We supply driverless bases to builders of delivery, patrol and disinfection robots, who bolt their own module on top. We need a low, narrow, boxy mobile robot chassis that finds its own way indoors.

1. Volume: 300 a year.
2. Size over everything that sticks out: at most 560 mm long, 420 mm wide and 380 mm high. Mass at most 35 kg, so that two people can lift it.
3. Payload 60 kg on a flat deck. Our modules fit four M6 threads on 193 x 122 mm centres and four M5 studs on 312 x 383 mm centres, both patterns centred across the width, with the rear threads 16 mm ahead of the rear studs.
4. It must turn on the spot in a corridor 700 mm wide and reach 0.9 m/s on level indoor floors.
5. It must cross 5 mm door sills from a standstill, empty or fully loaded.
6. Ten hours' running at an average of 70 W, from a 37 V battery.
7. It must see obstacles over at least 240 degrees around its front, with nothing standing on the deck, and also notice objects ahead that lie below that view.
8. It charges itself at our dock, which has two sprung contacts on its centre line, 103.5 and 123.5 mm above the floor, giving 42 V and 5 A. The base may arrive 25 mm off to either side. The dock marks its place with two infrared beams 28 mm apart, 78.5 mm above the floor.
9. An emergency stop to IEC 60204-1, category 1, that a wall can't press when the base backs into it.
10. Room temperature 5 to 35 °C.
11. Price aim: 3,000 euros ex works.
12. The maker will be a general machine builder with machining, sheet-metal, welding, printing and paint shops, and regular suppliers of castings, forgings, extrusions, mouldings, rubber, springs, gears, plating and circuit boards.

## Design

**What has to fit in a narrow box**

I take 32 kg for the base, so 92 kg or 903 N loaded. At 0.5 m/s² and a rolling coefficient of 0.02 it needs 46 + 18 = 64 N at the floor. The sill asks more. A 65 mm castor wheel on a 5 mm step needs √(2 × 32.5 × 5 − 5²) / 27.5 = 0.63 of its load as a push. Grip at the tyres is therefore the first problem.

**Drives in the middle, castors at the corners**

Two driven wheels steer by their difference in speed. With the axle 5 mm ahead of the middle of a 330 x 500 mm shell, the farthest corner is √(165² + 255²) = 304 mm away, so the base turns in a 607 mm circle. With the axle 100 mm behind the middle, the front corners would sweep 774 mm, too much for the corridor. Four swivel castors keep the module steady at every corner.

Six wheels on a rigid frame would leave the drives hanging over any dip, so the drives are sprung, with 10 mm of travel each way.

**One spring can't suit both an empty and a full deck**

Each drive unit weighs about 30 N, and its spring adds the rest of the tyre load.

- A soft spring of 67 N gives 97 N a tyre. At a friction of 0.6 both grip with 116 N. Loaded, with the weight over the middle and the castor wheels trailing to 163 mm ahead of it and 213 mm behind, the front castors would carry about 400 N and need 250 N at the sill, so the base would stick.
- A stiff setting of 167 N gives 197 N a tyre and 236 N of grip. The front castors then carry about 285 N and need 180 N. But two such springs push with 334 N, and the empty body weighs only about 255 N, so it would rise off its castors.

So the preload is adjustable. A 3.3 N/mm coil is pressed down by an M8 screw: 30 mm, or 24 turns, covers 60 kg, one turn for each 2.5 kg. A linkage that shares the load by itself would need pivoted arms past the battery on both sides. The price aim decides for the screw.

**Guiding a wheel that pushes 200 N**

The motor's 14 N m peak is 200 N at the floor. Each milled 6061 carrier slides on two 12 mm posts, 84 mm apart, in ball bushes 60 mm apart. The upper bushes sit 191 mm above the tyre's contact, so each lower bush takes 200 × 191 / 60 / 2 = 320 N, or about 340 N with the sideways share, against a rating of 410 N. The posts stand between the 3 mm base plate and a 3 mm bridge, both reamed for them.

**A motor inside the wheel**

Between the tyre's inner face and the battery well lie 53 mm. A motor with a reducer on the axle line is usually longer than that, and an angle drive adds gears and play. A direct-drive outer-rotor motor inside a 140 mm wheel needs no gearing. Against its 7 N m rating, level running takes 64 × 0.07 / 2 = 2.2 N m and the sill 180 × 0.07 / 2 = 6.3 N m. The rated torque rests on an estimate of winding heat and needs a heat run.

We buy the stator and magnets and make the axle, hub and cover. Hub and cover are turned from 6061; at 600 a year a casting die has little to pay it back, and the bearing seats would be machined anyway. The axle is 42CrMo4, with a flat clamped under a cap with four M6 screws.

**The battery low between the wheels**

A 37 V, 20 Ah pack would hold 740 Wh, enough for 10.6 h when new, but it would fall short once it had lost more than 5 %. Ten hours at 80 % of capacity take 700 / 0.8 = 875 Wh, so the pack has 24 Ah, or 888 Wh, and weighs about 6 kg. It lies lengthwise in a steel well whose underside is 42 mm above the floor, and leaves downward, since the tray and boards lie over it.

**Seeing past our own body**

A scanner on the deck is ruled out. One on the nose adds length and sees little behind its own sides. Two at opposite corners would see everything, but the price aim allows one. Its head stands inside a slot 46 mm high that runs round the front and sides. The slot's back wall has two 45 degree flanks, almost in line with the scanner's axis, so they hide nothing in front of them. That leaves about 265 degrees. A depth camera behind a window in the nose looks for low objects. The base backs into the dock blind, so the rear wall needs a contact strip that triggers the quick stop, and the reversing speed has to suit its give. The charging strips, now 5 mm proud, would have to come out past it, or the dock would press it and hold the base there. But then they would also meet a flat wall first and keep it off the contact strip. How the strip can feel a wall and still let the base dock has to be worked out, and with it the strip's place and wiring.

**Carrying the deck over a slot**

The slot cuts the shell's sides, so the skin can't carry the module. Two channel rails under the deck take the load to two bulkheads that straddle the battery, and the rails' tails are welded to the rear wall. The M6 threads sit in the rails. With all 600 N on one rail, its weakest section, where a key passes to the spring screw, sees about 60 MPa if only its web counts.

**Sheet metal at 300 a year**

A moulded or pressed shell needs tools that 300 a year would repay slowly. Laser-cut, bent sheet needs none: 1.2 mm DC01 for the skin, 1.9 mm for the frame, 3 mm S235 where posts are located. The shell is welded, dressed and powder-coated in white. Large blanks are brushed in the flat to break their edges. The deck panel and electronics tray are 5052 aluminium. Small milled and turned parts come from bar or plate.

**Stop, dock and cables**

The stop button sits in a recess in the rear wall, its head 11 mm inside the surface. A yellow disc under its collar gives the background that the standard asks for. Each of its two contacts feeds a quick-stop input of the driver and the coil of one of two relays in series. The driver brakes; 0.8 s later both relays cut its power.

Two brass strips meet the dock. Their straight length of 66 mm allows 33 mm to either side. They sit in an insulating block and are live only when docked.

Toward the rear, power leads run along the right, and signals and the fan's lead along the left, over the rear bulkhead in clips. Each motor cable leaves through the hollow axle, is clipped to the carrier and loops beside the battery to follow the travel. A fan at the rear blows over driver, boards and computer.

**Assembly and service**

Castors, posts and drive units go on the base plate first. The bridges go on while the springs are free, and the preload screws follow. Then come tray, bulkheads, driver, guards, scanner and camera, and the finished shell is lowered over them. Boards and computer enter through the deck hatch, with their plugs reached from above. The battery follows from below in its well and is plugged in through the hatch, which the deck panel then closes.

**Check against the brief**

- Size: met, 505 x 377 x 337 mm over charging strips, deck studs and castor wheels swung straight outward; the shell is 330 mm wide. A contact strip 20 mm thick at the rear makes the length 525 mm.
- Mass: open. The estimate of 32 kg leaves 3 kg; whether the brakes, the contact strip and the hatch's ledges keep within that is to be weighed.
- Payload and module pattern: pattern met. The 60 kg are worked out for the rails only; deck panel, bulkheads and base plate have still to be worked out, and the whole is to be tested; the M5 studs stand in the 1.2 mm skin and should only locate the module.
- Turning: met, 607 mm, or 2 × √(165² + 275²) = 641 mm with that contact strip.
- Speed: met, 136 rpm on a 140 mm wheel is 1.0 m/s.
- Sills: met by calculation with a central load and a friction of about 0.5 or more; empty, at the soft setting, the front castors carry about 65 N and need 41 N of the 116 N of grip; to be tested.
- Running time: met by calculation when new, 888 / 70 = 12.7 h. At 80 % of capacity it isn't shown: 0.8 × 888 / 70 = 10.1 h has only 1.5 % to spare, which cold and the voltage lost in the charging diodes can use up. An aged pack is to be run at 5 °C after charging at the dock; if it falls short, the pack must be larger or be replaced sooner.
- View: met, about 265 degrees. The camera's view of low objects is to be tested.
- Dock: contact heights, places of the infrared receivers and sideways error at the contacts met; finding the dock is to be tested. Stopping when the base backs into something is missed until the contact strip is worked out.
- Stop: recess and yellow background met; the braking sequence is to be tested. The standard also wants a head that palm or fist can press. This one has to be pushed 16 mm deep in a 54 mm opening, so a wider cup or a shallower seat has to be worked out and tried by hand.
- Temperature: to be tested.
- Price: not costed. One scanner, hand-set springs and sheet without press tools serve it.

Trade-offs that the buyer must know:

- The spring setting doesn't follow a changing load. At the heaviest setting at least 20 kg must stay on the deck.
- The module's screws pass through the deck panel, so the boards and the battery's plug are reached only with the module off. An empty base set for 60 kg would rock under the arriving module, so the springs are tightened under load. For this the deck panel has a 9 mm key hole over each spring screw, closed by a flush rubber plug against spills. The module needs a 14 mm hole over each, 88 mm to either side of the centre line and 81 mm ahead of its front M6 threads.
- There is no holding brake; the base must not be left on a ramp. Each drive needs a spring-applied brake that closes when the power goes, with a hand release. Only the space above the tyre can take it; its torque, and the current that holds it open within the 70 W, have to be worked out. The model below has no brakes, no contact strip, no stop button within reach of palm or fist, no seals at the hatch's front and rear and no pocket at its finger notch, and each of these holds up its release.
- The rails shed a spill at the hatch's side seams, but its front and rear seams and the finger notch are open. Both seams need a ledge with a sealing strip, the front one reaching less than 8 mm into the hatch to let the computer out, and the notch a closed pocket, to keep liquid off boards and battery. The ribs' flanges and the fan bracket's foot stand where the ledges would be welded, and the ledges' ends must close against the rails' rounded edges, so their shape has to be worked out.

design.py (build123d, millimetres) builds the pieces and their assembly, and ends with product, the parts list, where each made piece names the folder of its shop programs. Its other words: bodies: what moves as one, the first standing still; joins: how the copies of a body hold; joints: a tree, each at 0 in the pose drawn; stops: copies that meet at the end of a range; rolls: how it runs on the floor; springs: their two ends; cables: drawn only; order: each copy with the way it comes from, and how far; show: about six seconds of the product at work; along: threaded on before the wire is fixed; carries: the load of its use; yearly: how many are made in a year; spec: the ratings, loads, sizes and flows of such a product; drives: what moves each axis; tools: tool points with their payload; tolerances: datums, sizes and fits that matter, by piece. Part 1 of 3:

FILE: design.py
import math

from build123d import *

# Mobile robot base with two sprung hub drives and four castors. x is to its right, y forward, z up.

# ---------------------------------------------------------------- stock and holes
SKIN, FRAME, TRAY_T, PLATE = 1.21, 1.9, 2.28, 3.04  # sheet gauges
CLEAR = {2.5: 2.9, 3: 3.4, 4: 4.5, 5: 5.5, 6: 6.6}  # clearance holes
PITCH = {2.5: 0.45, 3: 0.5, 4: 0.7, 5: 0.8, 6: 1, 8: 1.25}
CLINCH = {3: (4.2, 6.3, 1.5), 4: (5.4, 7.9, 2), 5: (6.4, 8.7, 2)}  # shank, body, height
WELD_NUT, WELD_PILOT = {6: (8, 11, 5), 8: (10.5, 14, 6.5)}, 0.7  # DIN 929: pilot, across flats, height
P_CLIP, P_CLIP_REACH = {6: (10, 1.2, 4.4), 13: (12, 1.4, 5.3), 16: (12, 1.4, 5.3)}, 8  # by bundle: width, band, hole; from bundle to screw
LEAD_IN = 0.5
EDGE_BREAK = 0.3  # outer sheets too large to tumble are brushed in the flat; at the shell's seams the weld fills the groove
SHARP_RIM = 100  # holes with a shorter rim keep their edge, for the clinch nuts and bezels that sit in them
GLUE_PLAY = 0.06

# ---------------------------------------------------------------- shell
WIDTH, LENGTH = 330, 500
SKIRT_Z, SLOT_LOW, SLOT_HIGH, DECK_Z = 96, 191, 237, 330
SIDE_X, END_Y = WIDTH / 2, LENGTH / 2
INNER_X, INNER_Y, INNER_Z = SIDE_X - SKIN, END_Y - SKIN, DECK_Z - SKIN
SLOT_Y, GRILLE_Y = 21, 152  # the slot's back wall: at the sides, and in the middle
GRILLE_X = SIDE_X - (GRILLE_Y - SLOT_Y)  # its flanks run at 45 degrees
SLOT_LAND = 6  # floor and ceiling run on behind the wall
NOSE_R = 12
NOSE_SEAM_Y = 220  # a butt weld, dressed flush, lets the brake reach the nose's bends
HATCH_X, HATCH_REAR, HATCH_FRONT, HATCH_GAP = 128.5, -235, 122, 1
NOTCH_W, NOTCH_L = 34, 11
PANEL_SCREWS = [(s * 119.5, y) for s in (1, -1) for y in (-222, 55)]
MODULE_HOLES = [(s * 96.5, y) for s in (1, -1) for y in (-198, -76)]
DECK_STUDS = [(s * 156, y) for s in (1, -1) for y in (-214, 169)]
DECK_STUD_D, DECK_STUD_L = 5, 8
RAIL_WEB_X, RAIL_FOOT_X = 82, 110
RAIL_EDGE_X, RAIL_FRONT = 140, 127
RAIL_KEY_WAY = 14  # a hexagon key reaches the spring's adjuster through both flanges
KEY_HOLE, KEY_SINK, PLUG_L, PLUG_SQUEEZE = 9, 1.5, 6, 0.15  # its way through the deck panel, and the plug that closes it
RAIL_LOW, RAIL_TOP = 280, DECK_Z - PLATE
RIB_TAIL_Y, RIB_Y, RIB_FLANGE = 72, (128, 245), 18
CLEAT_W, CLEAT_FOOT, CLEAT_H, CLEAT_HOLE = 24, 27, 26, 18
CLEAT_Y, CLEAT_X = 123, 82  # on the sides and on the ends

# ---------------------------------------------------------------- rear wall
TAB_W, TAB_Z = 111, 40
VENT_W, VENT_H, VENT_Z = 175, 78, 277
VENT_SCREWS = [(s * 82.5, t * 34.5) for s in (1, -1) for t in (1, -1)]
VENT_D, VENT_PITCH, VENT_COLUMNS, VENT_ROWS, VENT_DROP = 3, 4.6, 35, 5, 21
VENT_OPENING = (160, 66)
STOP_AT, CUP_D, CUP_WALL, CUP_DEPTH, STOP_HOLE = (-72, 166), 57.15, 1.6, 50 + SKIN, 22.5  # the yellow disc takes up one SKIN
DISPLAY_Z, DISPLAY_W, DISPLAY_H = 181, 56, 37
DISPLAY_HOLES = (68, 50)
SOCKET_AT, SOCKET_W, SOCKET_H = (69.5, 172), 9, 11
SOCKET_EARS = 26
BUTTON_AT, BUTTON_HOLE = (101.5, 172), 19.5
STRIP_Z, STRIP_PITCH, STRIP_L, STRIP_W, STRIP_PROUD = 113.5, 20, 77, 11, 5
STRIP_T, STRIP_SCREWS, STRIP_TAP = 9.5, 50, 5.5
CONTACT_D, CONTACT_L, CONTACT_WAY, LUG_T, WASHER_T = 6, 10, 6.5, 0.8, 0.8  # the lug is clamped on a brass sleeve, and that on the strip
BOSS_L, BOSS_W, BOSS_PROUD = STRIP_L + 3.4, STRIP_W + 3.4, 4
INSULATOR, INSULATOR_STUDS, STUD_WAY, STRIP_PLAY = (104, 40, 10.5), 92, 7, 0.2
SENSOR_Z, SENSOR_PITCH, SENSOR_HOLE = 78.5, 28, 18.5
STUD_H = 8  # tapped weld studs inside the wall
PANE_T, PANE_LAP = 2, 3
FAN_S, FAN_T, FAN_P, FAN_BORE = 60, 15, 50, 57
FAN_STAND, FAN_SPAN, FAN_FOOT = 24, 70, 12

# ---------------------------------------------------------------- front
CAMERA_Z, WINDOW_W, WINDOW_H = 123.5, 74, 28
CAMERA, CAMERA_BACK_Y, CAMERA_SCREWS = (90, 25, 25), 220, 45
LIDAR_Y, LIDAR_D, LIDAR_HOLE, LIDAR_TOP = 190, 44, 56, 228
LIDAR_SEAT_Z, LIDAR_BASE, LIDAR_BASE_H, LIDAR_SCREWS = 156, 50, 30, 38
LIDAR_STAND_X, LIDAR_STAND_W = 40, 46
SPEAKER_Z, SPEAKER_SCREWS, GRILLE_D, GRILLE_SLOT, GRILLE_PITCH = (SLOT_LOW + SLOT_HIGH) / 2, 33, 34, 2, 4
AERIALS, AERIAL_HOLE = [(s * 48, 175) for s in (1, -1)], 12.5  # under the slot's ceiling, outside the steel and above the lidar's head
AERIAL_D, AERIAL_H, AERIAL_STUD = 46, 7, 13

# ---------------------------------------------------------------- running gear
TRACK_X, AXLE_Y, WHEEL_D, TYRE_W, RIM_D = 128, 5, 140, 40, 112
AXLE_Z = WHEEL_D / 2
TRAVEL = 10  # each way
CASTOR_X, CASTOR_Y, CASTOR_D, CASTOR_W, TRAIL = 131, 188, 65, 30, 25
CASTOR_PLATE, CASTOR_HOLES = (64, 108, 3.5), (45, 94)
GUARD_X, GUARD_L, GUARD_Z = 163, 170, 33
GUARD_INNER_X, GUARD_TIE = 80, (97, 44)
GUARD_FLANGE_X, GUARD_FLANGE = 135, 22
WELL_X, WELL_Z, WELL_FRONT = 55, 42, 168
WELL_TABS, WELL_TAB_L, WELL_TAB_X = (-205, -55, 52, 148), 28, 76

# hub drive: stations along the axle from the tyre's middle, outboard positive
AXLE_END, CLAMP_FACE, COVER_FACE, SPIGOT_END, COLLAR_START, HUB_FLOOR, HUB_FACE = -47, -27, -25, -17.5, -7.5, 18, 27
CLAMP_D, JOURNAL_D, COLLAR_D, AXLE_BORE, AXLE_FLAT = 15, 17, 21, 7, 6
INNER_BEARING, OUTER_BEARING = (17, 22.8, 35, 10), (15, 19.2, 28, 7)  # 6003 and 6902: bore, inner ring, outside, width
SEAL_D, SEAL_W = 30, 7
STATOR_D, STATOR_BORE, STATOR_Z, SLOTS, END_TURNS = 90, 56, (-17, HUB_FLOOR), 27, 3.5
RING_D, RING_Z, POLES, AIR_GAP = 100, STATOR_Z, 30, 0.5
BACK_IRON, MAGNET_GAP = 2.5, 1.5
HUB_RECESS, COVER_RECESS = ((19.5, 46.5), (HUB_FLOOR, 23)), ((23.5, 46.5), (SPIGOT_END, -21.5))  # room for the end turns: radii, mouth and floor
HALL, HALL_SLOTS = (1.4, 4, 3), (-4, -1, 2)  # in slot mouths 40 degrees apart, 240 electrical, the switches read the rotor's own magnets
RIM_GROOVES, GROOVE_W, GROOVE_DEPTH = (5, -5), 4, 1.5  # they key the tyre, which is vulcanised on
CAP_D = (106, 96)  # the hub's cone, at the tyre and at its face
COVER_D, COVER_SCREW_R, COVER_SCREWS, COVER_TAP = 116, 53, 6, 9
BOSS_D, REGISTER_D, REGISTER_H = 45, 39, 1.5
SPIDER_RECESS, SPIDER_END, SPIDER_RIM_D, SPIDER_RIM_Z, SPIDER_TAP = 50, 14.5, 59, 19.5, 5
ENCODER_SCREW_R, LEAD_R, LEAD_D = 14.5, 15, 5.5
CHANNEL_W, CHANNEL_DEPTH = 6.35, 3  # the phase leads are bedded in it with silicone, flush with the back of the spider's web
KEY_W, KEY_L, KEY_Z, KEY_DEPTH, KEYWAY_R = 5, 12, 6.5, 3, 10.8  # DIN 6885
PRESS = 0.04
SLIDE_FIT, TIGHT_FIT = 0.01, 0.02  # the bearings' standing rings slide on g6 seats, the turning rings are tight in N7
SPACER_D, END_FLOAT = 19, 0.1  # the spacer ring is picked in steps of 0.1 to leave this float

# suspension
POST_X, POST_PITCH, POST_D, POST_L = 88, 84, 12, 125  # induction-hardened, ground and hard-chromed: 12 h6 over the chrome, for LM12UU bushes
POST_CHROME, POST_PLAY, POST_BAND = 0.01, 0.01, 0.006  # least chrome a side, most play in the bush, grinding tolerance
POST_GROUND_D = POST_D - POST_PLAY - 2 * POST_CHROME  # the journal before plating
SPIGOT_HOLE, SPIGOT_PLAY, SPIGOT_H, POST_TAP = 9, 0.03, 2.5, 12.5  # the holes in base and bridge are reamed in a jig
POST_FLATS, POST_FLATS_L = 10, 6  # for a spanner, below the bushes' travel
BUSH_D, BUSH_L, BUSH_FLOAT = 21, 30, 0.4  # LM12UU linear ball bushes, two on each post, 60 apart
CIRCLIP_D, CIRCLIP_T, CIRCLIP_SLOT, CIRCLIP_EDGE = 22, 1, 1.1, 2.2  # DIN 472 21 x 1
STOP_RING_D, STOP_RING_T, STOP_BORE = 26, 4, 11.5  # it grips the post
CARRIER_T, CARRIER_L, CARRIER_H, TONGUE_W = 26, 110, 97, 44
CAP_T, CLAMP_GAP, CLAMP_SCREWS, CLAMP_TAP = 14, 0.5, (13, 28), 13  # four M6 at 6 N m
CARRIER_CLIP, CARRIER_CLIP_TAP = (-23, 70), 9  # the motor cable's clip, from the axle
# The springs are set to the load by a screw: 24 turns in from the drawn place for 60 kg, a turn for each 2.5 kg.
# At that setting the deck must keep 20 kg or more, so that the castors stay down on a threshold.
SPRING_D, SPRING_WIRE, SPRING_COILS, SPRING_FREE, SPRING_L = 24, 2.5, 12, 110, 90  # 3.3 N/mm, 67 N as drawn
SPRING_GAP, SPRING_POCKET, SPRING_SINK = 30, 24.5, 1
ADJUSTER_D, ADJUSTER_L, ADJUSTMENT = 8, 60, 30  # its head meets the bridge at the heaviest setting
SEAT_T, SEAT_SPIGOT, SEAT_BORE = 4, (18.5, 16), 8.2
BASE_TOP = SKIRT_Z + PLATE
CARRIER_LOW = BASE_TOP + STOP_RING_T + TRAVEL
BRIDGE_Z = BASE_TOP + POST_L
SPRING_TOP = CARRIER_LOW + SPRING_L
ADJUSTER_Z = BRIDGE_Z + PLATE + ADJUSTMENT
BUSH_INSET = CIRCLIP_EDGE + CIRCLIP_SLOT
BUSH_SPACER = (20.637, 2.1, CARRIER_H - 2 * (BUSH_INSET + BUSH_L) - BUSH_FLOAT)  # tube, wall, length
CARRIERS = [(s * POST_X, AXLE_Y) for s in (1, -1)]
POSTS = [(x, y + t * POST_PITCH / 2) for x, y in CARRIERS for t in (1, -1)]

# ---------------------------------------------------------------- frame and electrics
BASE_GAP, BASE_NOTCH_Y, WHEEL_GAP_L, TONGUE_GAP_L = 0.6, -205, 152, 50
BATTERY, BATTERY_Y, PAD_T = (76, 320, 126), -10, 3
BATTERY_Z = WELL_Z + FRAME + PAD_T
BATTERY_SOCKET_Y, BATTERY_SOCKET = -161, (16, 8.4, 8)  # XT60 in the pack's top, under the open hatch
STRAP_Y, STRAP_W, STRAP_X, STRAP_FOOT_X, STRAP_PAD_T, STRAP_GAP = (-90, 128), 25, 41, 74, 10, 6.8
STRAP_Z = BATTERY_Z + BATTERY[2] + STRAP_GAP
BAY_REAR, BAY_FRONT, BULKHEAD_X, ARCH_X, ARCH_Z, ARCH_R = -118, 65, 103, 45, 182, 20
BULKHEAD_FLANGE, FOOT_HOLE_Y, FOOT_HOLES_X, TOP_HOLE_Y, TOP_HOLE_X = 24, 14, (64, 90), 12, 95
TOP_CLIP_X, BUNDLES = 70, {1: 16, -1: 13}  # clips on the rear bulkhead hold the leads of the right and of the left side
GROMMET_HOLE, GROMMETS = 25, [(s * 72, 140) for s in (1, -1)]
BRIDGE_X, BRIDGE_RISE, BRIDGE_HOLES_X, BRIDGE_HOLE_Z = (62, BULKHEAD_X), 28, (72, 94), 243
TRAY_Z, TRAY_Y = BRIDGE_Z + PLATE, (-110, 56)
TRAY_SCREWS = [(s * POST_X, y) for s in (1, -1) for y in (-90, 26)]
POST_SCREW_WAY = 15  # for the posts' screws and the adjusters
MOTOR_LEAD_D, BATTERY_LEAD_D = 6, 7
STANDOFF_H, BOARD_T, BOARD_EDGE, BOARD_CORNER = 10, 1.6, 4.5, 3
BOARD_Z, BOARD_Y = TRAY_Z + STANDOFF_H, (BAY_REAR + BAY_FRONT) / 2
POWER_AT, POWER_SIZE, CONTROL_AT, CONTROL_SIZE = (31, BOARD_Y), (96, 136), (-49, BOARD_Y), (60, 110)  # both lift out between the rails
POWER_HOLES = [(s * (POWER_SIZE[0] / 2 - BOARD_EDGE), t * (POWER_SIZE[1] / 2 - BOARD_EDGE)) for s in (1, -1) for t in (1, 0, -1)]
POWER_HOLES += [(-5, POWER_SIZE[1] / 2 - BOARD_EDGE)]  # between the two heavy plugs
CONTROL_HOLES = [(s * (CONTROL_SIZE[0] / 2 - BOARD_EDGE), t * (CONTROL_SIZE[1] / 2 - BOARD_EDGE)) for s in (1, -1) for t in (1, -1)]
STANDOFFS = [(x + u, y + v) for (x, y), spots in ((POWER_AT, POWER_HOLES), (CONTROL_AT, CONTROL_HOLES)) for u, v in spots]
POWER_PLUGS = {"battery": (12, 58), "driver": (-22, 58), "computer": (42.5, -34), "lidar": (43.5, -51), "link": (-43.5, 26), "socket": (42.5, 10.5),
               "stop": (-36, -19), "driver stop": (-18, -19), "fan": (-2, -19), "button": (15, -19), "strips": (31, -19)}  # keyed sockets
CONTROL_PLUGS = {"computer": (-11, 44), "link": (-6, 26), "driver": (22, -38), "display": (7.5, -38), "right sensor": (-7, -38), "left sensor": (-20.5, -38)}
COMPUTER, COMPUTER_Y, COMPUTER_Z, COMPUTER_HOLES = (110, 40, 100), 74, 226, (122, 80)  # upright, with its sockets on top
HANGER_X, HANGER_Y = 78, 44  # the computer's bracket: half its width, and its rear edge
DRIVER, DRIVER_Z, DRIVER_HOLES = (116, 90, 30), 229, (104, 78)


def grid(across, along, x=0, y=0):
    """The four corners of a hole pattern about x, y."""
    return [(x + s * across / 2, y + t * along / 2) for s in (1, -1) for t in (1, -1)]


def ring(r, count, start=0):
    """Places evenly spaced on a circle."""
    return [(r * math.cos(a := math.radians(start + 360 * k / count)), r * math.sin(a)) for k in range(count)]


CASTORS = grid(2 * CASTOR_X, 2 * CASTOR_Y)
CASTOR_SCREWS = [spot for x, y in CASTORS for spot in grid(*CASTOR_HOLES, x, y)]
GUARD_HOLES = grid(32, GUARD_L + GUARD_FLANGE + 2, (GUARD_INNER_X + GUARD_FLANGE_X) / 2)
GUARD_SCREWS = [(s * x, AXLE_Y + y) for s in (1, -1) for x, y in GUARD_HOLES]
WELL_SCREWS = [(s * (WELL_TAB_X - 9), y) for s in (1, -1) for y in WELL_TABS]
FOOT_SCREWS = [(s * x, y) for y in (BAY_FRONT + FOOT_HOLE_Y, BAY_REAR - FOOT_HOLE_Y) for s in (1, -1) for x in FOOT_HOLES_X]
STRAP_HOLE_X = STRAP_FOOT_X - 9
STRAP_SCREWS = [(s * STRAP_HOLE_X, y) for y in STRAP_Y for s in (1, -1)]
STAND_HOLES = grid(2 * LIDAR_STAND_X + 26, 24)
CAMERA_FOOT_HOLES = [(s * 54, 14) for s in (1, -1)]
BRACKET_SCREWS = [(x, LIDAR_Y + y) for x, y in STAND_HOLES] + [(x, CAMERA_BACK_Y + y) for x, y in CAMERA_FOOT_HOLES]
RAIL_SCREWS = [(s * TOP_HOLE_X, y) for s in (1, -1) for y in (BAY_FRONT - TOP_HOLE_Y, BAY_REAR + TOP_HOLE_Y)]
HANGER_SCREWS, CLIP_SCREWS = ([(s * TOP_CLIP_X, y) for s in (1, -1)] for y in (BAY_FRONT - TOP_HOLE_Y, BAY_REAR + TOP_HOLE_Y))
COMPUTER_SCREWS = grid(*COMPUTER_HOLES, 0, COMPUTER_Z)
CLEAT_PLACES = [Location((x, y, BASE_TOP), (0, 0, 90 if x > 0 else -90)) for x, y in grid(2 * INNER_X, 2 * CLEAT_Y)]
CLEAT_PLACES += [Location((x, y, BASE_TOP), (0, 0, 180 * (y > 0))) for y in (INNER_Y, -INNER_Y) for x in (CLEAT_X, -CLEAT_X)]
CLEAT_SCREWS = [tuple((place * Pos(0, CLEAT_HOLE)).position)[:2] for place in CLEAT_PLACES]
LOW = (Align.CENTER, Align.CENTER, Align.MIN)
HIGH = (Align.CENTER, Align.CENTER, Align.MAX)


# ================================================================ sketches that several pieces use
def bent(plane, t, *corners, r=None):
    """Section of a bent sheet, through the corners of its middle line; the inner radius is r, or one thickness."""
    with BuildSketch(plane) as section:
        with BuildLine():
            FilletPolyline(*corners, radius=(r or t) + t / 2)
        trace(line_width=t)
    return section.sketch


def rounds(plane, d, spots):
    """Circles of one diameter."""
    with BuildSketch(plane) as circles:
        with Locations(*spots):
            Circle(d / 2)
    return circles.sketch


def patch(plane, u, v, r=0):
    """A rectangle from u[0] to u[1] and from v[0] to v[1], with corners of radius r."""
    with BuildSketch(plane) as area:
        with Locations((sum(u) / 2, sum(v) / 2)):
            Rectangle(abs(u[1] - u[0]), abs(v[1] - v[0]))
        if r:
            fillet(area.vertices(), r)
    return area.sketch


def turned(*points):
    """Half section of a round piece: radius and height of each corner."""
    with BuildSketch(Plane.XZ) as section:
        Polygon(*points, align=None)
    return section.sketch


def level(z):
    return Plane.XY.offset(z)


def across(y):
    """The upright plane at y, with x to the right and z up; it faces the rear."""
    return Plane.XZ.offset(-y)


def along(x):
    """The upright plane at x, with y to the right and z up; it faces the right side."""
    return Plane.YZ.offset(x)


def slot_plan(z, front):
    """Plan of the slot's floor or ceiling, from behind its back wall to y = front."""
    back = SLOT_LAND * math.sqrt(2)
    half = [(INNER_X, front), (INNER_X, SLOT_Y + SKIN - back), (GRILLE_X - back + SLOT_LAND, GRILLE_Y - SLOT_LAND)]
    with BuildSketch(level(z)) as plan:
        Polygon(*[(-x, y) for x, y in half], *half[::-1], align=None)
    return plan.sketch


def break_edges(sheet, t, size):
    """Chamfers both sides of a sheet t thick, round its outline and its openings. Size 0 leaves the blank as the laser cuts it."""
    if size:
        sides = sheet.faces().filter_by(lambda face: 2 * face.area > t * sum(edge.length for edge in face.edges()))
        rims = [edge for side in sides for wire in (side.outer_wire(), *side.inner_wires().filter_by(lambda hole: hole.length > SHARP_RIM)) for edge in wire.edges()]
        chamfer([edge for edge in rims if rims.count(edge) == 1], size)  # two sides share the line where a bend begins


# ================================================================ shell: drawn about the robot's own origin
def make_hood(edge=EDGE_BREAK):
    x, z = SIDE_X - SKIN / 2, DECK_Z - SKIN / 2
    with BuildPart() as hood:
        extrude(bent(Plane.XZ, SKIN, (-x, SKIRT_Z), (-x, z), (x, z), (x, SKIRT_Z)), END_Y, both=True)
        extrude(patch(Plane.YZ, (SLOT_Y, END_Y), (SLOT_LOW, SLOT_HIGH)), SIDE_X, both=True, mode=Mode.SUBTRACT)  # lidar slot
        extrude(patch(Plane.YZ, (NOSE_SEAM_Y, END_Y), (SKIRT_Z, SLOT_LOW)), SIDE_X, both=True, mode=Mode.SUBTRACT)  # the nose goes on here
        extrude(patch(level(DECK_Z), (-HATCH_X, HATCH_X), (HATCH_REAR, HATCH_FRONT), 2), -SKIN, mode=Mode.SUBTRACT)
        extrude(patch(level(DECK_Z), (-NOTCH_W / 2, NOTCH_W / 2), (HATCH_REAR - NOTCH_L, HATCH_REAR + NOTCH_L), 2), -SKIN, mode=Mode.SUBTRACT)  # finger notch
        extrude(rounds(level(DECK_Z), DECK_STUD_D, DECK_STUDS), -SKIN, mode=Mode.SUBTRACT)
        break_edges(hood, SKIN, edge)
    return hood.part


def make_rear_wall(edge=EDGE_BREAK):
    with BuildPart() as wall:
        with BuildSketch(across(-INNER_Y)) as face:
            with Locations((0, SKIRT_Z)):
                Rectangle(2 * INNER_X, INNER_Z - SKIRT_Z, align=(Align.CENTER, Align.MIN))
                fillet(face.vertices().group_by(Axis.Y)[-1], SKIN)
                Rectangle(TAB_W, SKIRT_Z - TAB_Z, align=(Align.CENTER, Align.MAX))
            with Locations((0, VENT_Z)):
                Rectangle(*VENT_OPENING, mode=Mode.SUBTRACT)  # service opening
                with Locations(*VENT_SCREWS):
                    Circle(6)
                    Circle(CLINCH[3][0] / 2, mode=Mode.SUBTRACT)
            with Locations(STOP_AT):
                Circle(CUP_D / 2 - CUP_WALL, mode=Mode.SUBTRACT)
            with Locations((0, DISPLAY_Z)):
                Rectangle(DISPLAY_W, DISPLAY_H, mode=Mode.SUBTRACT)
            with Locations(SOCKET_AT):
                Rectangle(SOCKET_W + 0.6, SOCKET_H + 0.6, mode=Mode.SUBTRACT)
            with Locations(BUTTON_AT):
                Circle(BUTTON_HOLE / 2, mode=Mode.SUBTRACT)
            with Locations((0, STRIP_Z)), GridLocations(0, STRIP_PITCH, 1, 2):
                SlotOverall(BOSS_L + 0.6, BOSS_W + 0.6, mode=Mode.SUBTRACT)
            with Locations((0, SENSOR_Z)), GridLocations(SENSOR_PITCH, 0, 2, 1):
                Circle(SENSOR_HOLE / 2, mode=Mode.SUBTRACT)
        extrude(amount=SKIN)
        break_edges(wall, SKIN, edge)
    return wall.part


def make_brow():
    """The slot's ceiling and the front of the overhang."""
    y, z, flat = END_Y - SKIN / 2, SLOT_HIGH + SKIN / 2, END_Y - 10
    with BuildPart() as brow:
        extrude(bent(Plane.YZ, SKIN, (flat, z), (y, z), (y, INNER_Z)), INNER_X, both=True)
        fillet(brow.edges().filter_by(Axis.Y).group_by(Axis.Z)[-1], SKIN)
        extrude(slot_plan(SLOT_HIGH, flat), SKIN)
        extrude(rounds(level(SLOT_HIGH), AERIAL_HOLE, AERIALS), SKIN, mode=Mode.SUBTRACT)
    return brow.part


def make_nose(edge=EDGE_BREAK):
    x, y = SIDE_X - SKIN / 2, END_Y - SKIN / 2
    with BuildPart() as nose:
        extrude(bent(level(SKIRT_Z), SKIN, (-x, NOSE_SEAM_Y), (-x, y), (x, y), (x, NOSE_SEAM_Y), r=NOSE_R - SKIN), SLOT_LOW - SKIRT_Z, dir=(0, 0, 1))
        extrude(patch(across(END_Y), (-WINDOW_W / 2, WINDOW_W / 2), (CAMERA_Z - WINDOW_H / 2, CAMERA_Z + WINDOW_H / 2)), SKIN, mode=Mode.SUBTRACT)
        break_edges(nose, SKIN, edge)
    return nose.part


def make_slot_floor():
    with BuildPart() as floor:
        extrude(slot_plan(SLOT_LOW - SKIN, INNER_Y), SKIN)
        fillet(floor.edges().filter_by(Axis.Z).group_by(Axis.Y)[-1], NOSE_R - SKIN)
        extrude(rounds(level(SLOT_LOW), LIDAR_HOLE, [(0, LIDAR_Y)]), -SKIN, mode=Mode.SUBTRACT)
    return floor.part


def make_slot_wall(edge=EDGE_BREAK):
    inset = SKIN / 2 / math.sqrt(2)
    end, y = (INNER_X - inset, SLOT_Y + SKIN - inset), GRILLE_Y - SKIN / 2
    knee = (end[0] - (y - end[1]), y)
    with BuildPart() as wall:
        extrude(bent(level(SLOT_LOW), SKIN, (-end[0], end[1]), (-knee[0], y), knee, end), SLOT_HIGH - SLOT_LOW, dir=(0, 0, 1))
        with BuildSketch(across(GRILLE_Y)):
            for row in range(-3, 4):  # loudspeaker grille
                with Locations((0, SPEAKER_Z + row * GRILLE_PITCH)):
                    SlotOverall(round(math.sqrt(GRILLE_D**2 - (2 * row * GRILLE_PITCH) ** 2)), GRILLE_SLOT)
            with Locations(*grid(SPEAKER_SCREWS, SPEAKER_SCREWS, 0, SPEAKER_Z)):
                Circle(CLINCH[3][0] / 2)
        extrude(amount=SKIN, mode=Mode.SUBTRACT)
        break_edges(wall, SKIN, edge)
    return wall.part


def make_deck_rail(side=1):
    """Ledge for the deck panel; it leads the payload into the bulkheads."""
    x, top, low = RAIL_WEB_X + FRAME / 2, RAIL_TOP - FRAME / 2, RAIL_LOW + FRAME / 2
    mine = lambda spots: [spot for spot in spots if spot[0] > 0]
    with BuildPart() as rail:
        extrude(bent(across(-INNER_Y), FRAME, (RAIL_EDGE_X, top), (x, top), (x, low), (RAIL_FOOT_X, low)), RAIL_FRONT + INNER_Y, dir=(0, 1, 0))
        extrude(rounds(level(RAIL_TOP), CLINCH[3][0], mine(PANEL_SCREWS)), -FRAME, mode=Mode.SUBTRACT)
        extrude(rounds(level(RAIL_TOP), WELD_NUT[6][0] + 0.2, mine(MODULE_HOLES)), -FRAME, mode=Mode.SUBTRACT)
        extrude(rounds(level(RAIL_TOP), 10.5, mine(RAIL_SCREWS)), -FRAME, mode=Mode.SUBTRACT)  # way for screw and driver
        extrude(rounds(level(RAIL_LOW), CLEAR[6], mine(RAIL_SCREWS)), FRAME, mode=Mode.SUBTRACT)
        key_y = (AXLE_Y - RAIL_KEY_WAY / 2, AXLE_Y + RAIL_KEY_WAY / 2)
        for z in ((RAIL_LOW, RAIL_LOW + 3 * FRAME), (RAIL_TOP - 3 * FRAME, RAIL_TOP)):  # cut right through the bends
            extrude(patch(along(RAIL_WEB_X), key_y, z), POST_X + RAIL_KEY_WAY / 2 - RAIL_WEB_X, mode=Mode.SUBTRACT)
        nut_z = VENT_Z + VENT_SCREWS[0][1]
        extrude(patch(along(RAIL_WEB_X), (-END_Y - 8, 8 - END_Y), (nut_z - 5, nut_z + 5), 2), FRAME, mode=Mode.SUBTRACT)  # clears the vent panel's nut
        if side < 0:
            mirror(about=Plane.YZ, mode=Mode.REPLACE)
    return rail.part


def make_left_deck_rail():
    return make_deck_rail(-1)


def make_overhang_rib():
    """Stands between ceiling and deck, and its tail laps the rail; z = 0 is its middle."""
    half = (INNER_Z - SLOT_HIGH - SKIN) / 2
    x, z, tail = -FRAME / 2, half - FRAME / 2, half - 7
    with BuildPart() as rib:
        extrude(bent(across(RIB_Y[0]), FRAME, (-RIB_FLANGE, z), (x, z), (x, -z), (-RIB_FLANGE, -z)), RIB_Y[1] - RIB_Y[0], dir=(0, 1, 0))
        extrude(patch(Plane.YZ, (RIB_TAIL_Y, RIB_Y[0]), (-tail, tail)), -FRAME)
        extrude(rounds(Plane.YZ, 40, [(RIB_Y[0] + 30, 0), (RIB_Y[1] - 32, 0)]), -FRAME, mode=Mode.SUBTRACT)
    return rib.part


def make_shell_cleat():
    with BuildPart() as cleat:
        extrude(bent(Plane.YZ, FRAME, (FRAME / 2, CLEAT_H), (FRAME / 2, FRAME / 2), (CLEAT_FOOT, FRAME / 2)), CLEAT_W / 2, both=True)
        extrude(rounds(Plane.XY, CLINCH[5][0], [(0, CLEAT_HOLE)]), FRAME, mode=Mode.SUBTRACT)
    return cleat.part


CUP_L = CUP_DEPTH - SKIN


def make_stop_cup():
    with BuildPart() as cup:
        Cylinder(CUP_D / 2, CUP_L, align=LOW)
        Hole(CUP_D / 2 - CUP_WALL)
    return cup.part


def make_stop_cup_bottom():
    with BuildPart() as bottom:
        Cylinder(CUP_D / 2 + 2, FRAME, align=LOW)
        Hole(STOP_HOLE / 2)  # 22 mm control unit, IEC 60947-5-1
    return bottom.part


def make_stop_disc():
    """Yellow background, clamped under the stop button's collar."""
    with BuildPart() as disc:
        Cylinder(CUP_D / 2 - CUP_WALL - 1, SKIN, align=LOW)
        Hole(STOP_HOLE / 2)
    return disc.part


def make_fan_bracket():
    """A box over all the vent holes, through which the fan draws; z = 0 lies on the rear wall.
    The air goes over driver, boards and computer, and leaves by the wheel cut-outs, where it keeps the floor's dust out."""
    x, y, low, high = (VENT_OPENING[0] + SKIN) / 2, FAN_SPAN / 2, SKIN / 2, FAN_STAND - SKIN / 2
    half = x - 2.5 * SKIN
    with BuildPart() as bracket:
        extrude(bent(Plane.YZ, SKIN, (-y - FAN_FOOT, low), (-y, low), (-y, high), (y, high), (y, low), (y + FAN_FOOT, low)), half, both=True)
        extrude(bent(Plane.XZ, SKIN, (-x, 0), (-x, high), (x, high), (x, 0)), y - 3 * SKIN, both=True)  # side flaps
        extrude(rounds(level(FAN_STAND), FAN_BORE, [(0, 0)]), -SKIN, mode=Mode.SUBTRACT)
        extrude(rounds(level(FAN_STAND), CLINCH[3][0], grid(FAN_P, FAN_P)), -SKIN, mode=Mode.SUBTRACT)
    return bracket.part


SINK_D = 6.8  # ISO 10642 M3


def make_deck_panel(edge=EDGE_BREAK):
    with BuildPart() as panel:
        extrude(patch(Plane.XY, (HATCH_GAP - HATCH_X, HATCH_X - HATCH_GAP), (HATCH_REAR + HATCH_GAP, HATCH_FRONT - HATCH_GAP), 2), -PLATE)
        break_edges(panel, PLATE, edge)
        with Locations(*MODULE_HOLES):
            Hole(CLEAR[6] / 2)
        with Locations(*CARRIERS):  # key holes over the springs' adjusters
            CounterSinkHole(KEY_HOLE / 2, KEY_HOLE / 2 + KEY_SINK, counter_sink_angle=90)
        with Locations(*PANEL_SCREWS):
            CounterSinkHole(CLEAR[3] / 2, SINK_D / 2, counter_sink_angle=90)
    return panel.part


def make_key_plug():
    """z = 0 is flush with the deck."""
    r = KEY_HOLE / 2 + PLUG_SQUEEZE
    with BuildPart() as plug:
        revolve(turned((0, -PLUG_L), (r, -PLUG_L), (r, PLUG_SQUEEZE - KEY_SINK), (KEY_HOLE / 2 + KEY_SINK, 0), (0, 0)), Axis.Z)
        Cylinder(1.5, 4, align=HIGH, mode=Mode.SUBTRACT)  # an M4 screw turned in here draws it out
    return plug.part


def make_vent_panel(edge=EDGE_BREAK):
    with BuildPart() as panel:
        with BuildSketch():
            RectangleRounded(VENT_W, VENT_H, 1)
            with Locations(*VENT_SCREWS):
                Circle(CLEAR[3] / 2, mode=Mode.SUBTRACT)
            with Locations((0, -VENT_DROP)), GridLocations(VENT_PITCH, VENT_PITCH, VENT_COLUMNS, VENT_ROWS):
                Circle(VENT_D / 2, mode=Mode.SUBTRACT)
        extrude(amount=SKIN)
        break_edges(panel, SKIN, edge)
    return panel.part


def make_pane(w, h):
    with BuildPart() as pane:
        with BuildSketch():
            RectangleRounded(w + 2 * PANE_LAP, h + 2 * PANE_LAP, 2)
        extrude(amount=PANE_T)
    return pane.part


def make_display_window():
    return make_pane(DISPLAY_W, DISPLAY_H)


def make_camera_window():
    return make_pane(WINDOW_W + 4, WINDOW_H + 2)


STRIP_SEAT = SKIN + STRIP_PROUD - STRIP_T  # the strips' backs, from the inside of the wall


def make_charging_strip():
    """z = 0 is its back."""
    with BuildPart() as strip:
        with BuildSketch():
            SlotOverall(STRIP_L, STRIP_W)
        extrude(amount=STRIP_T)
        chamfer(strip.edges().group_by(Axis.Z)[-1], LEAD_IN)
        with GridLocations(STRIP_SCREWS / 2, 0, 3, 1):
            Cylinder(1.5, STRIP_TAP, align=LOW, mode=Mode.SUBTRACT)  # M3
            Cylinder(1.25, STRIP_TAP + 1.5, align=LOW, mode=Mode.SUBTRACT)
    return strip.part


def make_strip_insulator():
    """z = 0 lies on the inside of the rear wall; the bosses pass through it."""
    with BuildPart() as insulator:
        Box(*INSULATOR, align=HIGH)
        fillet(insulator.edges().filter_by(Axis.Z), 4)
        with BuildSketch():
            with GridLocations(0, STRIP_PITCH, 1, 2):
                SlotOverall(BOSS_L, BOSS_W)
        extrude(amount=SKIN + BOSS_PROUD)
        with BuildSketch(level(STRIP_SEAT)):
            with GridLocations(0, STRIP_PITCH, 1, 2):
                SlotOverall(STRIP_L + STRIP_PLAY, STRIP_W + STRIP_PLAY)
        extrude(amount=STRIP_T, mode=Mode.SUBTRACT)
        with GridLocations(STRIP_SCREWS, STRIP_PITCH, 2, 2):
            Hole(CLEAR[3] / 2)
        with GridLocations(0, STRIP_PITCH, 1, 2):
            Hole(CONTACT_WAY / 2)
        with GridLocations(INSULATOR_STUDS, 0, 2, 1):
            Hole(CLEAR[3] / 2)
            Cylinder(STUD_WAY / 2, STUD_H, align=HIGH, mode=Mode.SUBTRACT)  # takes the weld stud
    return insulator.part


# ================================================================ frame
def make_base_plate(post_hole=SPIGOT_HOLE, edge=EDGE_BREAK):
    x, y = INNER_X - BASE_GAP, INNER_Y - BASE_GAP
    with BuildPart() as base:
        with BuildSketch() as plan:
            Rectangle(2 * x, 2 * y)
            fillet(plan.vertices(), NOSE_R - SKIN)
            with Locations((0, BATTERY_Y)):
                RectangleRounded(BATTERY[0] + 2, BATTERY[1] + 2, 3, mode=Mode.SUBTRACT)
            with Locations((0, -y)):  # strips and sensors come down through here
                RectangleRounded(INSULATOR[0] + 3, 2 * (y + BASE_NOTCH_Y), 5, mode=Mode.SUBTRACT)
            with Locations((0, AXLE_Y)), GridLocations(2 * x, 0, 2, 1):
                RectangleRounded(2 * (x - TRACK_X - CLAMP_FACE), WHEEL_GAP_L, 6, mode=Mode.SUBTRACT)
                RectangleRounded(2 * (x - WELL_X), TONGUE_GAP_L, 6, mode=Mode.SUBTRACT)
            with Locations(*CASTOR_SCREWS, *GUARD_SCREWS, *WELL_SCREWS, *FOOT_SCREWS, *STRAP_SCREWS, *BRACKET_SCREWS):
                Circle(CLINCH[5][0] / 2, mode=Mode.SUBTRACT)
            with Locations(*CLEAT_SCREWS):
                Circle(CLEAR[6] / 2, mode=Mode.SUBTRACT)
            with Locations(*POSTS):
                Circle(post_hole / 2, mode=Mode.SUBTRACT)
        extrude(amount=PLATE)
        break_edges(base, PLATE, edge)
    return base.part


def make_battery_well(edge=EDGE_BREAK):
    """z = 0 lies under the base plate."""
    x, low, top, rear = WELL_X - FRAME / 2, WELL_Z - SKIRT_Z + FRAME / 2, -FRAME / 2, BASE_GAP - INNER_Y
    end, root, relief = WELL_FRONT - 3 * FRAME, -12, 2.5
    with BuildPart() as well:
        extrude(bent(across(rear), FRAME, (-x, 0), (-x, low), (x, low), (x, 0)), end - rear, dir=(0, 1, 0))
        y = WELL_FRONT - FRAME / 2
        extrude(bent(Plane.YZ, FRAME, (end - 5, low), (y, low), (y, 0)), WELL_X - 2 * FRAME - 1, both=True)  # front flap
        for at in WELL_TABS:
            extrude(patch(Plane.YZ, (at - WELL_TAB_L / 2 - relief, at + WELL_TAB_L / 2 + relief), (-3 * FRAME, 0)), WELL_X, both=True, mode=Mode.SUBTRACT)
            for s in (1, -1):
                extrude(bent(across(at), FRAME, (s * x, root), (s * x, top), (s * WELL_TAB_X, top)), WELL_TAB_L / 2, both=True)
        extrude(rounds(Plane.XY, CLEAR[6], WELL_SCREWS), -FRAME, mode=Mode.SUBTRACT)
        break_edges(well, FRAME, edge)
    return well.part


def make_wheel_guard():
    """z = 0 lies under the base plate, y = 0 at the axle."""
    x, y, top = GUARD_X - FRAME / 2, GUARD_L / 2 - FRAME / 2, -FRAME / 2
    with BuildPart() as guard:
        extrude(bent(Plane.XY, FRAME, (GUARD_INNER_X, -y), (x, -y), (x, y), (GUARD_INNER_X, y)), SKIRT_Z - GUARD_Z, dir=(0, 0, -1))
        extrude(patch(Plane.XZ, (GUARD_INNER_X, GUARD_FLANGE_X + 2.5), (-3 * FRAME, 0)), GUARD_L, both=True, mode=Mode.SUBTRACT)
        for s in (1, -1):
            extrude(bent(along(GUARD_INNER_X), FRAME, (s * y, -12), (s * y, top), (s * (GUARD_L / 2 + GUARD_FLANGE), top)), GUARD_FLANGE_X - GUARD_INNER_X, dir=(1, 0, 0))
        extrude(rounds(Plane.XY, CLEAR[6], GUARD_HOLES), -FRAME, mode=Mode.SUBTRACT)
        extrude(rounds(Plane.XZ, 4, [(GUARD_TIE[0], GUARD_TIE[1] - SKIRT_Z)]), GUARD_L, both=True, mode=Mode.SUBTRACT)
    return guard.part


def make_bulkhead():
    """y = 0 is the face toward the drive bay, z = 0 the floor."""
    y, low, top = FRAME / 2, BASE_TOP + FRAME / 2, RAIL_LOW - FRAME / 2
    both = lambda xs, v: [(s * x, v) for s in (1, -1) for x in xs]
    with BuildPart() as bulkhead:
        extrude(bent(Plane.YZ, FRAME, (BULKHEAD_FLANGE, low), (y, low), (y, top), (FRAME - BULKHEAD_FLANGE, top)), BULKHEAD_X, both=True)
        extrude(patch(Plane.XZ, (-ARCH_X, ARCH_X), (0, ARCH_Z), ARCH_R), BULKHEAD_FLANGE, both=True, mode=Mode.SUBTRACT)  # over the battery
        with BuildSketch():
            with Locations(*both(FOOT_HOLES_X, FOOT_HOLE_Y)):
                Circle(CLEAR[6] / 2)
        extrude(amount=BASE_TOP + FRAME, mode=Mode.SUBTRACT)
        extrude(rounds(level(RAIL_LOW), CLINCH[5][0], both([TOP_HOLE_X, TOP_CLIP_X], -TOP_HOLE_Y)), -FRAME, mode=Mode.SUBTRACT)
        with BuildSketch(Plane.XZ):
            with Locations(*GROMMETS):
                Circle(GROMMET_HOLE / 2)
            with Locations(*both(BRIDGE_HOLES_X, BRIDGE_HOLE_Z)):
                Circle(CLEAR[6] / 2)
            with Locations(*grid(*DRIVER_HOLES, 0, DRIVER_Z)):
                Circle(CLINCH[4][0] / 2)
        extrude(amount=-FRAME, mode=Mode.SUBTRACT)
    return bulkhead.part


def make_bridge(side=1, post_hole=SPIGOT_HOLE):
    """Holds the posts' upper ends and the spring's adjuster; z = 0 is its underside."""
    rear, front, z = BAY_REAR + PLATE / 2, BAY_FRONT - PLATE / 2, PLATE / 2
    with BuildPart() as bridge:
        extrude(bent(along(BRIDGE_X[0]), PLATE, (rear, BRIDGE_RISE), (rear, z), (front, z), (front, BRIDGE_RISE)), BRIDGE_X[1] - BRIDGE_X[0], dir=(1, 0, 0))
        extrude(rounds(Plane.XY, post_hole, POSTS[:2]), PLATE, mode=Mode.SUBTRACT)
        extrude(rounds(Plane.XY, WELD_NUT[ADJUSTER_D][0] + 0.2, CARRIERS[:1]), PLATE, mode=Mode.SUBTRACT)
        extrude(rounds(Plane.XY, CLINCH[5][0], TRAY_SCREWS[:2]), PLATE, mode=Mode.SUBTRACT)
        extrude(rounds(Plane.XZ, CLINCH[5][0], [(x, BRIDGE_HOLE_Z - BRIDGE_Z) for x in BRIDGE_HOLES_X]), END_Y, both=True, mode=Mode.SUBTRACT)
        if side < 0:
            mirror(about=Plane.YZ, mode=Mode.REPLACE)
    return bridge.part


def make_left_bridge():
    return make_bridge(-1)


def make_tray():
    with BuildPart() as tray:
        extrude(patch(Plane.XY, (-BULKHEAD_X, BULKHEAD_X), TRAY_Y, 3), TRAY_T)
        for d, spots in ((POST_SCREW_WAY, POSTS + CARRIERS), (CLEAR[5], TRAY_SCREWS), (CLINCH[3][0], STANDOFFS)):
            with Locations(*spots):
                Hole(d / 2)
    return tray.part


def make_computer_bracket():
    """Hangs on the front bulkhead, and lifts out through the hatch with the computer."""
    y, top = COMPUTER_Y - TRAY_T / 2, RAIL_LOW + TRAY_T / 2
    with BuildPart() as bracket:
        extrude(bent(Plane.YZ, TRAY_T, (HANGER_Y, top), (y, top), (y, COMPUTER_Z - COMPUTER[2] / 2)), HANGER_X, both=True)
        extrude(rounds(level(RAIL_LOW), CLEAR[5], HANGER_SCREWS), TRAY_T, mode=Mode.SUBTRACT)
        extrude(rounds(across(COMPUTER_Y), CLINCH[4][0], COMPUTER_SCREWS), TRAY_T, mode=Mode.SUBTRACT)
    return bracket.part


def make_hat(half, height, foot, width, spots):
    """A hat section that stands on the base plate."""
    x, low, top = half - FRAME / 2, FRAME / 2, height - FRAME / 2
    with BuildPart() as hat:
        extrude(bent(Plane.XZ, FRAME, (-foot, low), (-x, low), (-x, top), (x, top), (x, low), (foot, low)), width / 2, both=True)
        extrude(rounds(Plane.XY, CLEAR[6], spots), FRAME, mode=Mode.SUBTRACT)
    return hat.part


def make_battery_strap():
    return make_hat(STRAP_X + FRAME, STRAP_Z + FRAME - BASE_TOP, STRAP_FOOT_X, STRAP_W, [(s * STRAP_HOLE_X, 0) for s in (1, -1)])


def make_lidar_stand():
    height = LIDAR_SEAT_Z - BASE_TOP
    with BuildPart() as stand:
        add(make_hat(LIDAR_STAND_X, height, LIDAR_STAND_X + 22, LIDAR_STAND_W + 4, STAND_HOLES))
        extrude(rounds(level(height), CLEAR[3], grid(LIDAR_SCREWS, LIDAR_SCREWS)), -FRAME, mode=Mode.SUBTRACT)
    return stand.part


def make_camera_bracket():
    """y = 0 is the face that takes the camera."""
    z = CAMERA_Z - BASE_TOP
    with BuildPart() as bracket:
        extrude(bent(Plane.YZ, FRAME, (-FRAME / 2, z + 12), (-FRAME / 2, FRAME / 2), (23, FRAME / 2)), 63, both=True)
        extrude(rounds(Plane.XY, CLEAR[6], CAMERA_FOOT_HOLES), FRAME, mode=Mode.SUBTRACT)
        extrude(rounds(Plane.XZ, CLEAR[3], [(s * CAMERA_SCREWS / 2, z) for s in (1, -1)]), FRAME, mode=Mode.SUBTRACT)
    return bracket.part


MAT, STRAP_PAD, PAD_CORNER = (BATTERY[0], BATTERY[1] - 10), (BATTERY[0] - 12, STRAP_W - 1), 3


def make_pad(size, t):
    with BuildPart() as pad:
        with BuildSketch():
            RectangleRounded(*size, PAD_CORNER)
        extrude(amount=t)
    return pad.part


def make_battery_mat():
    return make_pad(MAT, PAD_T)


def make_strap_pad():  # squeezed by 32 %
    return make_pad(STRAP_PAD, STRAP_PAD_T)


def make_board(size, spots):
    with BuildPart() as board:
        with BuildSketch():
            RectangleRounded(*size, BOARD_CORNER)
            with Locations(*spots):
                Circle(1.6, mode=Mode.SUBTRACT)
        extrude(amount=BOARD_T)
    return board.part


def make_power_board():
    return make_board(POWER_SIZE, POWER_HOLES)


def make_controller_board():
    return make_board(CONTROL_SIZE, CONTROL_HOLES)


# ================================================================ suspension
TONGUE_END = CLAMP_GAP - AXLE_FLAT  # the carrier's lower face, from the axle
CARRIER_Z = CARRIER_LOW - AXLE_Z

def make_carrier():
    """The axle lies along x through the origin."""
    with BuildPart() as carrier:
        with BuildSketch(Plane.YZ) as face:
            with Locations((0, CARRIER_Z)):
                RectangleRounded(CARRIER_L, CARRIER_H, 1, align=(Align.CENTER, Align.MIN))
                Rectangle(TONGUE_W, CARRIER_Z - TONGUE_END, align=(Align.CENTER, Align.MAX))
            fillet([v for v in face.vertices() if abs(abs(v.X) - TONGUE_W / 2) < 0.1 and v.Y > 0], 7)
            with Locations((0, -CLAMP_D / 2)):
                SlotOverall(2 * CLAMP_D, CLAMP_D, rotation=90, mode=Mode.SUBTRACT)  # the axle's bed
            with Locations((0, CARRIER_Z + SPRING_SINK + CARRIER_H)):
                SlotOverall(2 * CARRIER_H, SPRING_GAP, rotation=90, mode=Mode.SUBTRACT)  # the spring's room
        extrude(amount=CARRIER_T / 2, both=True)
        extrude(rounds(level(CARRIER_Z), SPRING_POCKET, [(0, 0)]), SPRING_GAP, mode=Mode.SUBTRACT)  # the spring's seat
        for end in (Location((0, 0, CARRIER_Z + CARRIER_H)), Location((0, 0, CARRIER_Z), (0, 180, 0))):
            with Locations(end), GridLocations(0, POST_PITCH, 1, 2):
                CounterSinkHole(BUSH_D / 2, BUSH_D / 2 + LEAD_IN, counter_sink_angle=90)  # H7
                with Locations((0, 0, -CIRCLIP_EDGE)):
                    Cylinder(CIRCLIP_D / 2, CIRCLIP_SLOT, align=HIGH, mode=Mode.SUBTRACT)
        for s in (1, -1):  # M4 in both faces, so that it serves on either side
            extrude(rounds(along(s * CARRIER_T / 2), 4, [CARRIER_CLIP]), -s * CARRIER_CLIP_TAP, mode=Mode.SUBTRACT)
            extrude(rounds(along(s * CARRIER_T / 2), 3.3, [CARRIER_CLIP]), -s * (CARRIER_CLIP_TAP + 2), mode=Mode.SUBTRACT)
        extrude(rounds(level(TONGUE_END), 6, grid(*CLAMP_SCREWS)), CLAMP_TAP, mode=Mode.SUBTRACT)
        extrude(rounds(level(TONGUE_END), 5, grid(*CLAMP_SCREWS)), CLAMP_TAP + 3, mode=Mode.SUBTRACT)
    return carrier.part


def make_axle_cap():
    """z = 0 bears on the axle's flat."""
    with BuildPart() as cap:
        Box(CARRIER_T, TONGUE_W, CAP_T, align=HIGH)
        fillet(cap.edges().filter_by(Axis.Z), 2)
        with Locations(*grid(*CLAMP_SCREWS)):
            Hole(CLEAR[6] / 2)
    return cap.part


POST_TIP, POST_R, SPIGOT_R = POST_L / 2 + SPIGOT_H, POST_GROUND_D / 2, (SPIGOT_HOLE - SPIGOT_PLAY) / 2
POST_END = [(SPIGOT_R - 0.3, POST_TIP), (SPIGOT_R, POST_TIP - 0.3), (SPIGOT_R, POST_L / 2), (POST_R - 0.3, POST_L / 2), (POST_R, POST_L / 2 - 0.9)]


def make_guide_post():
    with BuildPart() as post:
        revolve(turned((0, -POST_TIP), *[(r, -z) for r, z in POST_END], *POST_END[::-1], (0, POST_TIP)), Axis.Z)
        for turn in (0, 180):
            with Locations(Rot(turn, 0, 0) * Pos(0, 0, POST_TIP)):
                Cylinder(3, POST_TAP, align=HIGH, mode=Mode.SUBTRACT)  # M6
                Cylinder(2.5, POST_TAP + 3, align=HIGH, mode=Mode.SUBTRACT)
        with Locations((0, 0, -POST_L / 2)), GridLocations(POST_FLATS + POST_D, 0, 2, 1):
            Box(POST_D, POST_D, POST_FLATS_L, align=LOW, mode=Mode.SUBTRACT)
    return post.part


def make_tube(outside, bore, length):
    with BuildPart() as tube:
        Cylinder(outside / 2, length, align=LOW)
        Hole(bore / 2)
    return tube.part


def make_spring():  # the room that the coil takes
    return make_tube(SPRING_D, SPRING_D - 2 * SPRING_WIRE, SPRING_L)


SEAT_POCKET = SPRING_TOP + SEAT_T - (ADJUSTER_Z - ADJUSTER_L)
SEAT_OUTSIDE = [(SEAT_SPIGOT[0] / 2 - 1, -SEAT_SPIGOT[1]), (SEAT_SPIGOT[0] / 2, 1 - SEAT_SPIGOT[1]), (SEAT_SPIGOT[0] / 2, 0), (SPRING_D / 2, 0), (SPRING_D / 2, SEAT_T)]


def make_spring_seat():
    """z = 0 bears on the spring; the adjuster's tip stands deep in it, so that it can't tilt."""
    with BuildPart() as seat:
        revolve(turned((0, -SEAT_SPIGOT[1]), *SEAT_OUTSIDE, (0, SEAT_T)), Axis.Z)
        with Locations((0, 0, SEAT_T)):
            CounterSinkHole(SEAT_BORE / 2, SEAT_BORE / 2 + LEAD_IN, SEAT_POCKET, counter_sink_angle=90)
    return seat.part


def make_stop_ring():
    return make_tube(STOP_RING_D, STOP_BORE, STOP_RING_T)


def make_bush_spacer():
    d, wall, length = BUSH_SPACER
    return make_tube(d, d - 2 * wall, length)


# ================================================================ hub drive: z runs outboard, +x points to the floor
AXLE_TIP = HUB_FLOOR + OUTER_BEARING[3]
LEAD_Z = COLLAR_START / 2
C = LEAD_IN
JOURNAL_R, SPIDER_SEAT_R, TIP_R = (JOURNAL_D - SLIDE_FIT) / 2, (JOURNAL_D + PRESS) / 2, (OUTER_BEARING[0] - SLIDE_FIT) / 2  # ground
TIP_START = SPIDER_END - 0.2  # the spacer bears on the spider, and traps it against the collar
AXLE_INNER = [(CLAMP_D / 2 - C, AXLE_END), (CLAMP_D / 2, AXLE_END + C), (CLAMP_D / 2, CLAMP_FACE), (JOURNAL_D / 2 - C, CLAMP_FACE), (JOURNAL_R, CLAMP_FACE + 3 * C),
              (JOURNAL_R, COLLAR_START), (COLLAR_D / 2, COLLAR_START)]
AXLE_OUTER = [(OUTER_BEARING[0] / 2 - C, AXLE_TIP), (TIP_R, AXLE_TIP - C), (TIP_R, TIP_START), (JOURNAL_D / 2 - 0.3, TIP_START),
              (SPIDER_SEAT_R, TIP_START - 0.7), (SPIDER_SEAT_R, 0), (COLLAR_D / 2, 0)]


def make_axle():
    with BuildPart() as axle:
        revolve(turned((AXLE_BORE / 2 + C, AXLE_END), *AXLE_INNER, *AXLE_OUTER[::-1], (0, AXLE_TIP), (0, 0), (AXLE_BORE / 2, 0), (AXLE_BORE / 2, AXLE_END + C)), Axis.Z)
        extrude(patch(along(AXLE_FLAT), (-CLAMP_D, CLAMP_D), (AXLE_END, CLAMP_FACE)), CLAMP_D, mode=Mode.SUBTRACT)  # takes the motor's torque
        extrude(rounds(Plane.YZ, LEAD_D, [(0, LEAD_Z)]), COLLAR_D, mode=Mode.SUBTRACT)  # the leads come out here
        with BuildSketch(along(JOURNAL_D / 2 - KEY_DEPTH)):
            with Locations((0, KEY_Z)):
                SlotOverall(KEY_L, KEY_W, rotation=90)
        extrude(amount=KEY_W, mode=Mode.SUBTRACT)
    return axle.part


HUB_OUTSIDE = [(CAP_D[1] / 2, HUB_FACE), (CAP_D[0] / 2, TYRE_W / 2), (RIM_D / 2 - C, TYRE_W / 2), (RIM_D / 2, TYRE_W / 2 - C), (RIM_D / 2, -TYRE_W / 2)]
HUB_RELIEF_D, HUB_RELIEF_Z = OUTER_BEARING[2] - 4, AXLE_TIP + 0.5
HUB_SEAT_R, COVER_SEAT_R = (OUTER_BEARING[2] - TIGHT_FIT) / 2, (INNER_BEARING[2] - TIGHT_FIT) / 2
HUB_INSIDE = [(RING_D / 2 + C, -TYRE_W / 2), (RING_D / 2, C - TYRE_W / 2), (RING_D / 2, HUB_FLOOR),
              (OUTER_BEARING[2] / 2 + C, HUB_FLOOR), (HUB_SEAT_R, HUB_FLOOR + C), (HUB_SEAT_R, AXLE_TIP), (HUB_RELIEF_D / 2, AXLE_TIP)]
COVER_HOLES = ring(COVER_SCREW_R, COVER_SCREWS)


def make_hub():
    with BuildPart() as hub:
        revolve(turned((0, HUB_FACE), *HUB_OUTSIDE, *HUB_INSIDE, (HUB_RELIEF_D / 2, HUB_RELIEF_Z), (0, HUB_RELIEF_Z)), Axis.Z)
        revolve(patch(Plane.XZ, *HUB_RECESS), Axis.Z, mode=Mode.SUBTRACT)
        for z in RIM_GROOVES:
            revolve(patch(Plane.XZ, (RIM_D / 2 - GROOVE_DEPTH, RIM_D / 2), (z - GROOVE_W / 2, z + GROOVE_W / 2)), Axis.Z, mode=Mode.SUBTRACT)
        extrude(rounds(level(-TYRE_W / 2), 3, COVER_HOLES), COVER_TAP, mode=Mode.SUBTRACT)  # M3
        extrude(rounds(level(-TYRE_W / 2), 2.5, COVER_HOLES), COVER_TAP + 1.5, mode=Mode.SUBTRACT)
    return hub.part


COVER_END = COLLAR_START + REGISTER_H
COVER_OUTSIDE = [((REGISTER_D - GLUE_PLAY) / 2 - 0.3, COVER_END), ((REGISTER_D - GLUE_PLAY) / 2, COVER_END - 0.3), ((REGISTER_D - GLUE_PLAY) / 2, COLLAR_START), (BOSS_D / 2, COLLAR_START),
                 (BOSS_D / 2, SPIGOT_END), (RING_D / 2 - 0.02 - C, SPIGOT_END), (RING_D / 2 - 0.02, SPIGOT_END - C), (RING_D / 2 - 0.02, -TYRE_W / 2), (COVER_D / 2, -TYRE_W / 2)]
COVER_INSIDE = [(INNER_BEARING[2] / 2 + C, COVER_END), (COVER_SEAT_R, COVER_END - C), (COVER_SEAT_R, SPIGOT_END), (SEAL_D / 2, SPIGOT_END)]


def make_hub_cover():
    with BuildPart() as cover:
        revolve(turned(*COVER_OUTSIDE, (COVER_D / 2, COVER_FACE + C), (COVER_D / 2 - C, COVER_FACE), (SEAL_D / 2 + C, COVER_FACE), (SEAL_D / 2, COVER_FACE + C), *COVER_INSIDE[::-1]), Axis.Z)
        revolve(patch(Plane.XZ, *COVER_RECESS), Axis.Z, mode=Mode.SUBTRACT)
        with Locations(Location((0, 0, COVER_FACE), (180, 0, 0))), Locations(*COVER_HOLES):
            CounterSinkHole(CLEAR[3] / 2, SINK_D / 2, counter_sink_angle=90)
    return cover.part


SPIDER_OUTSIDE = [((STATOR_BORE - GLUE_PLAY) / 2 - C, STATOR_Z[0]), ((STATOR_BORE - GLUE_PLAY) / 2, STATOR_Z[0] + C), ((STATOR_BORE - GLUE_PLAY) / 2, STATOR_Z[1]), (SPIDER_RIM_D / 2, STATOR_Z[1])]
SPIDER_INSIDE = [(SPIDER_RECESS / 2, STATOR_Z[0]), (SPIDER_RECESS / 2, 0), (JOURNAL_D / 2 + C, 0), (JOURNAL_D / 2, C)]
SPIDER_BACK = [(SPIDER_RECESS / 2, SPIDER_RIM_Z), (SPIDER_RECESS / 2, SPIDER_END), (JOURNAL_D / 2, SPIDER_END)]  # the hub's bearing boss runs in here
ENCODER_HOLES = ring(ENCODER_SCREW_R, 3, 60)
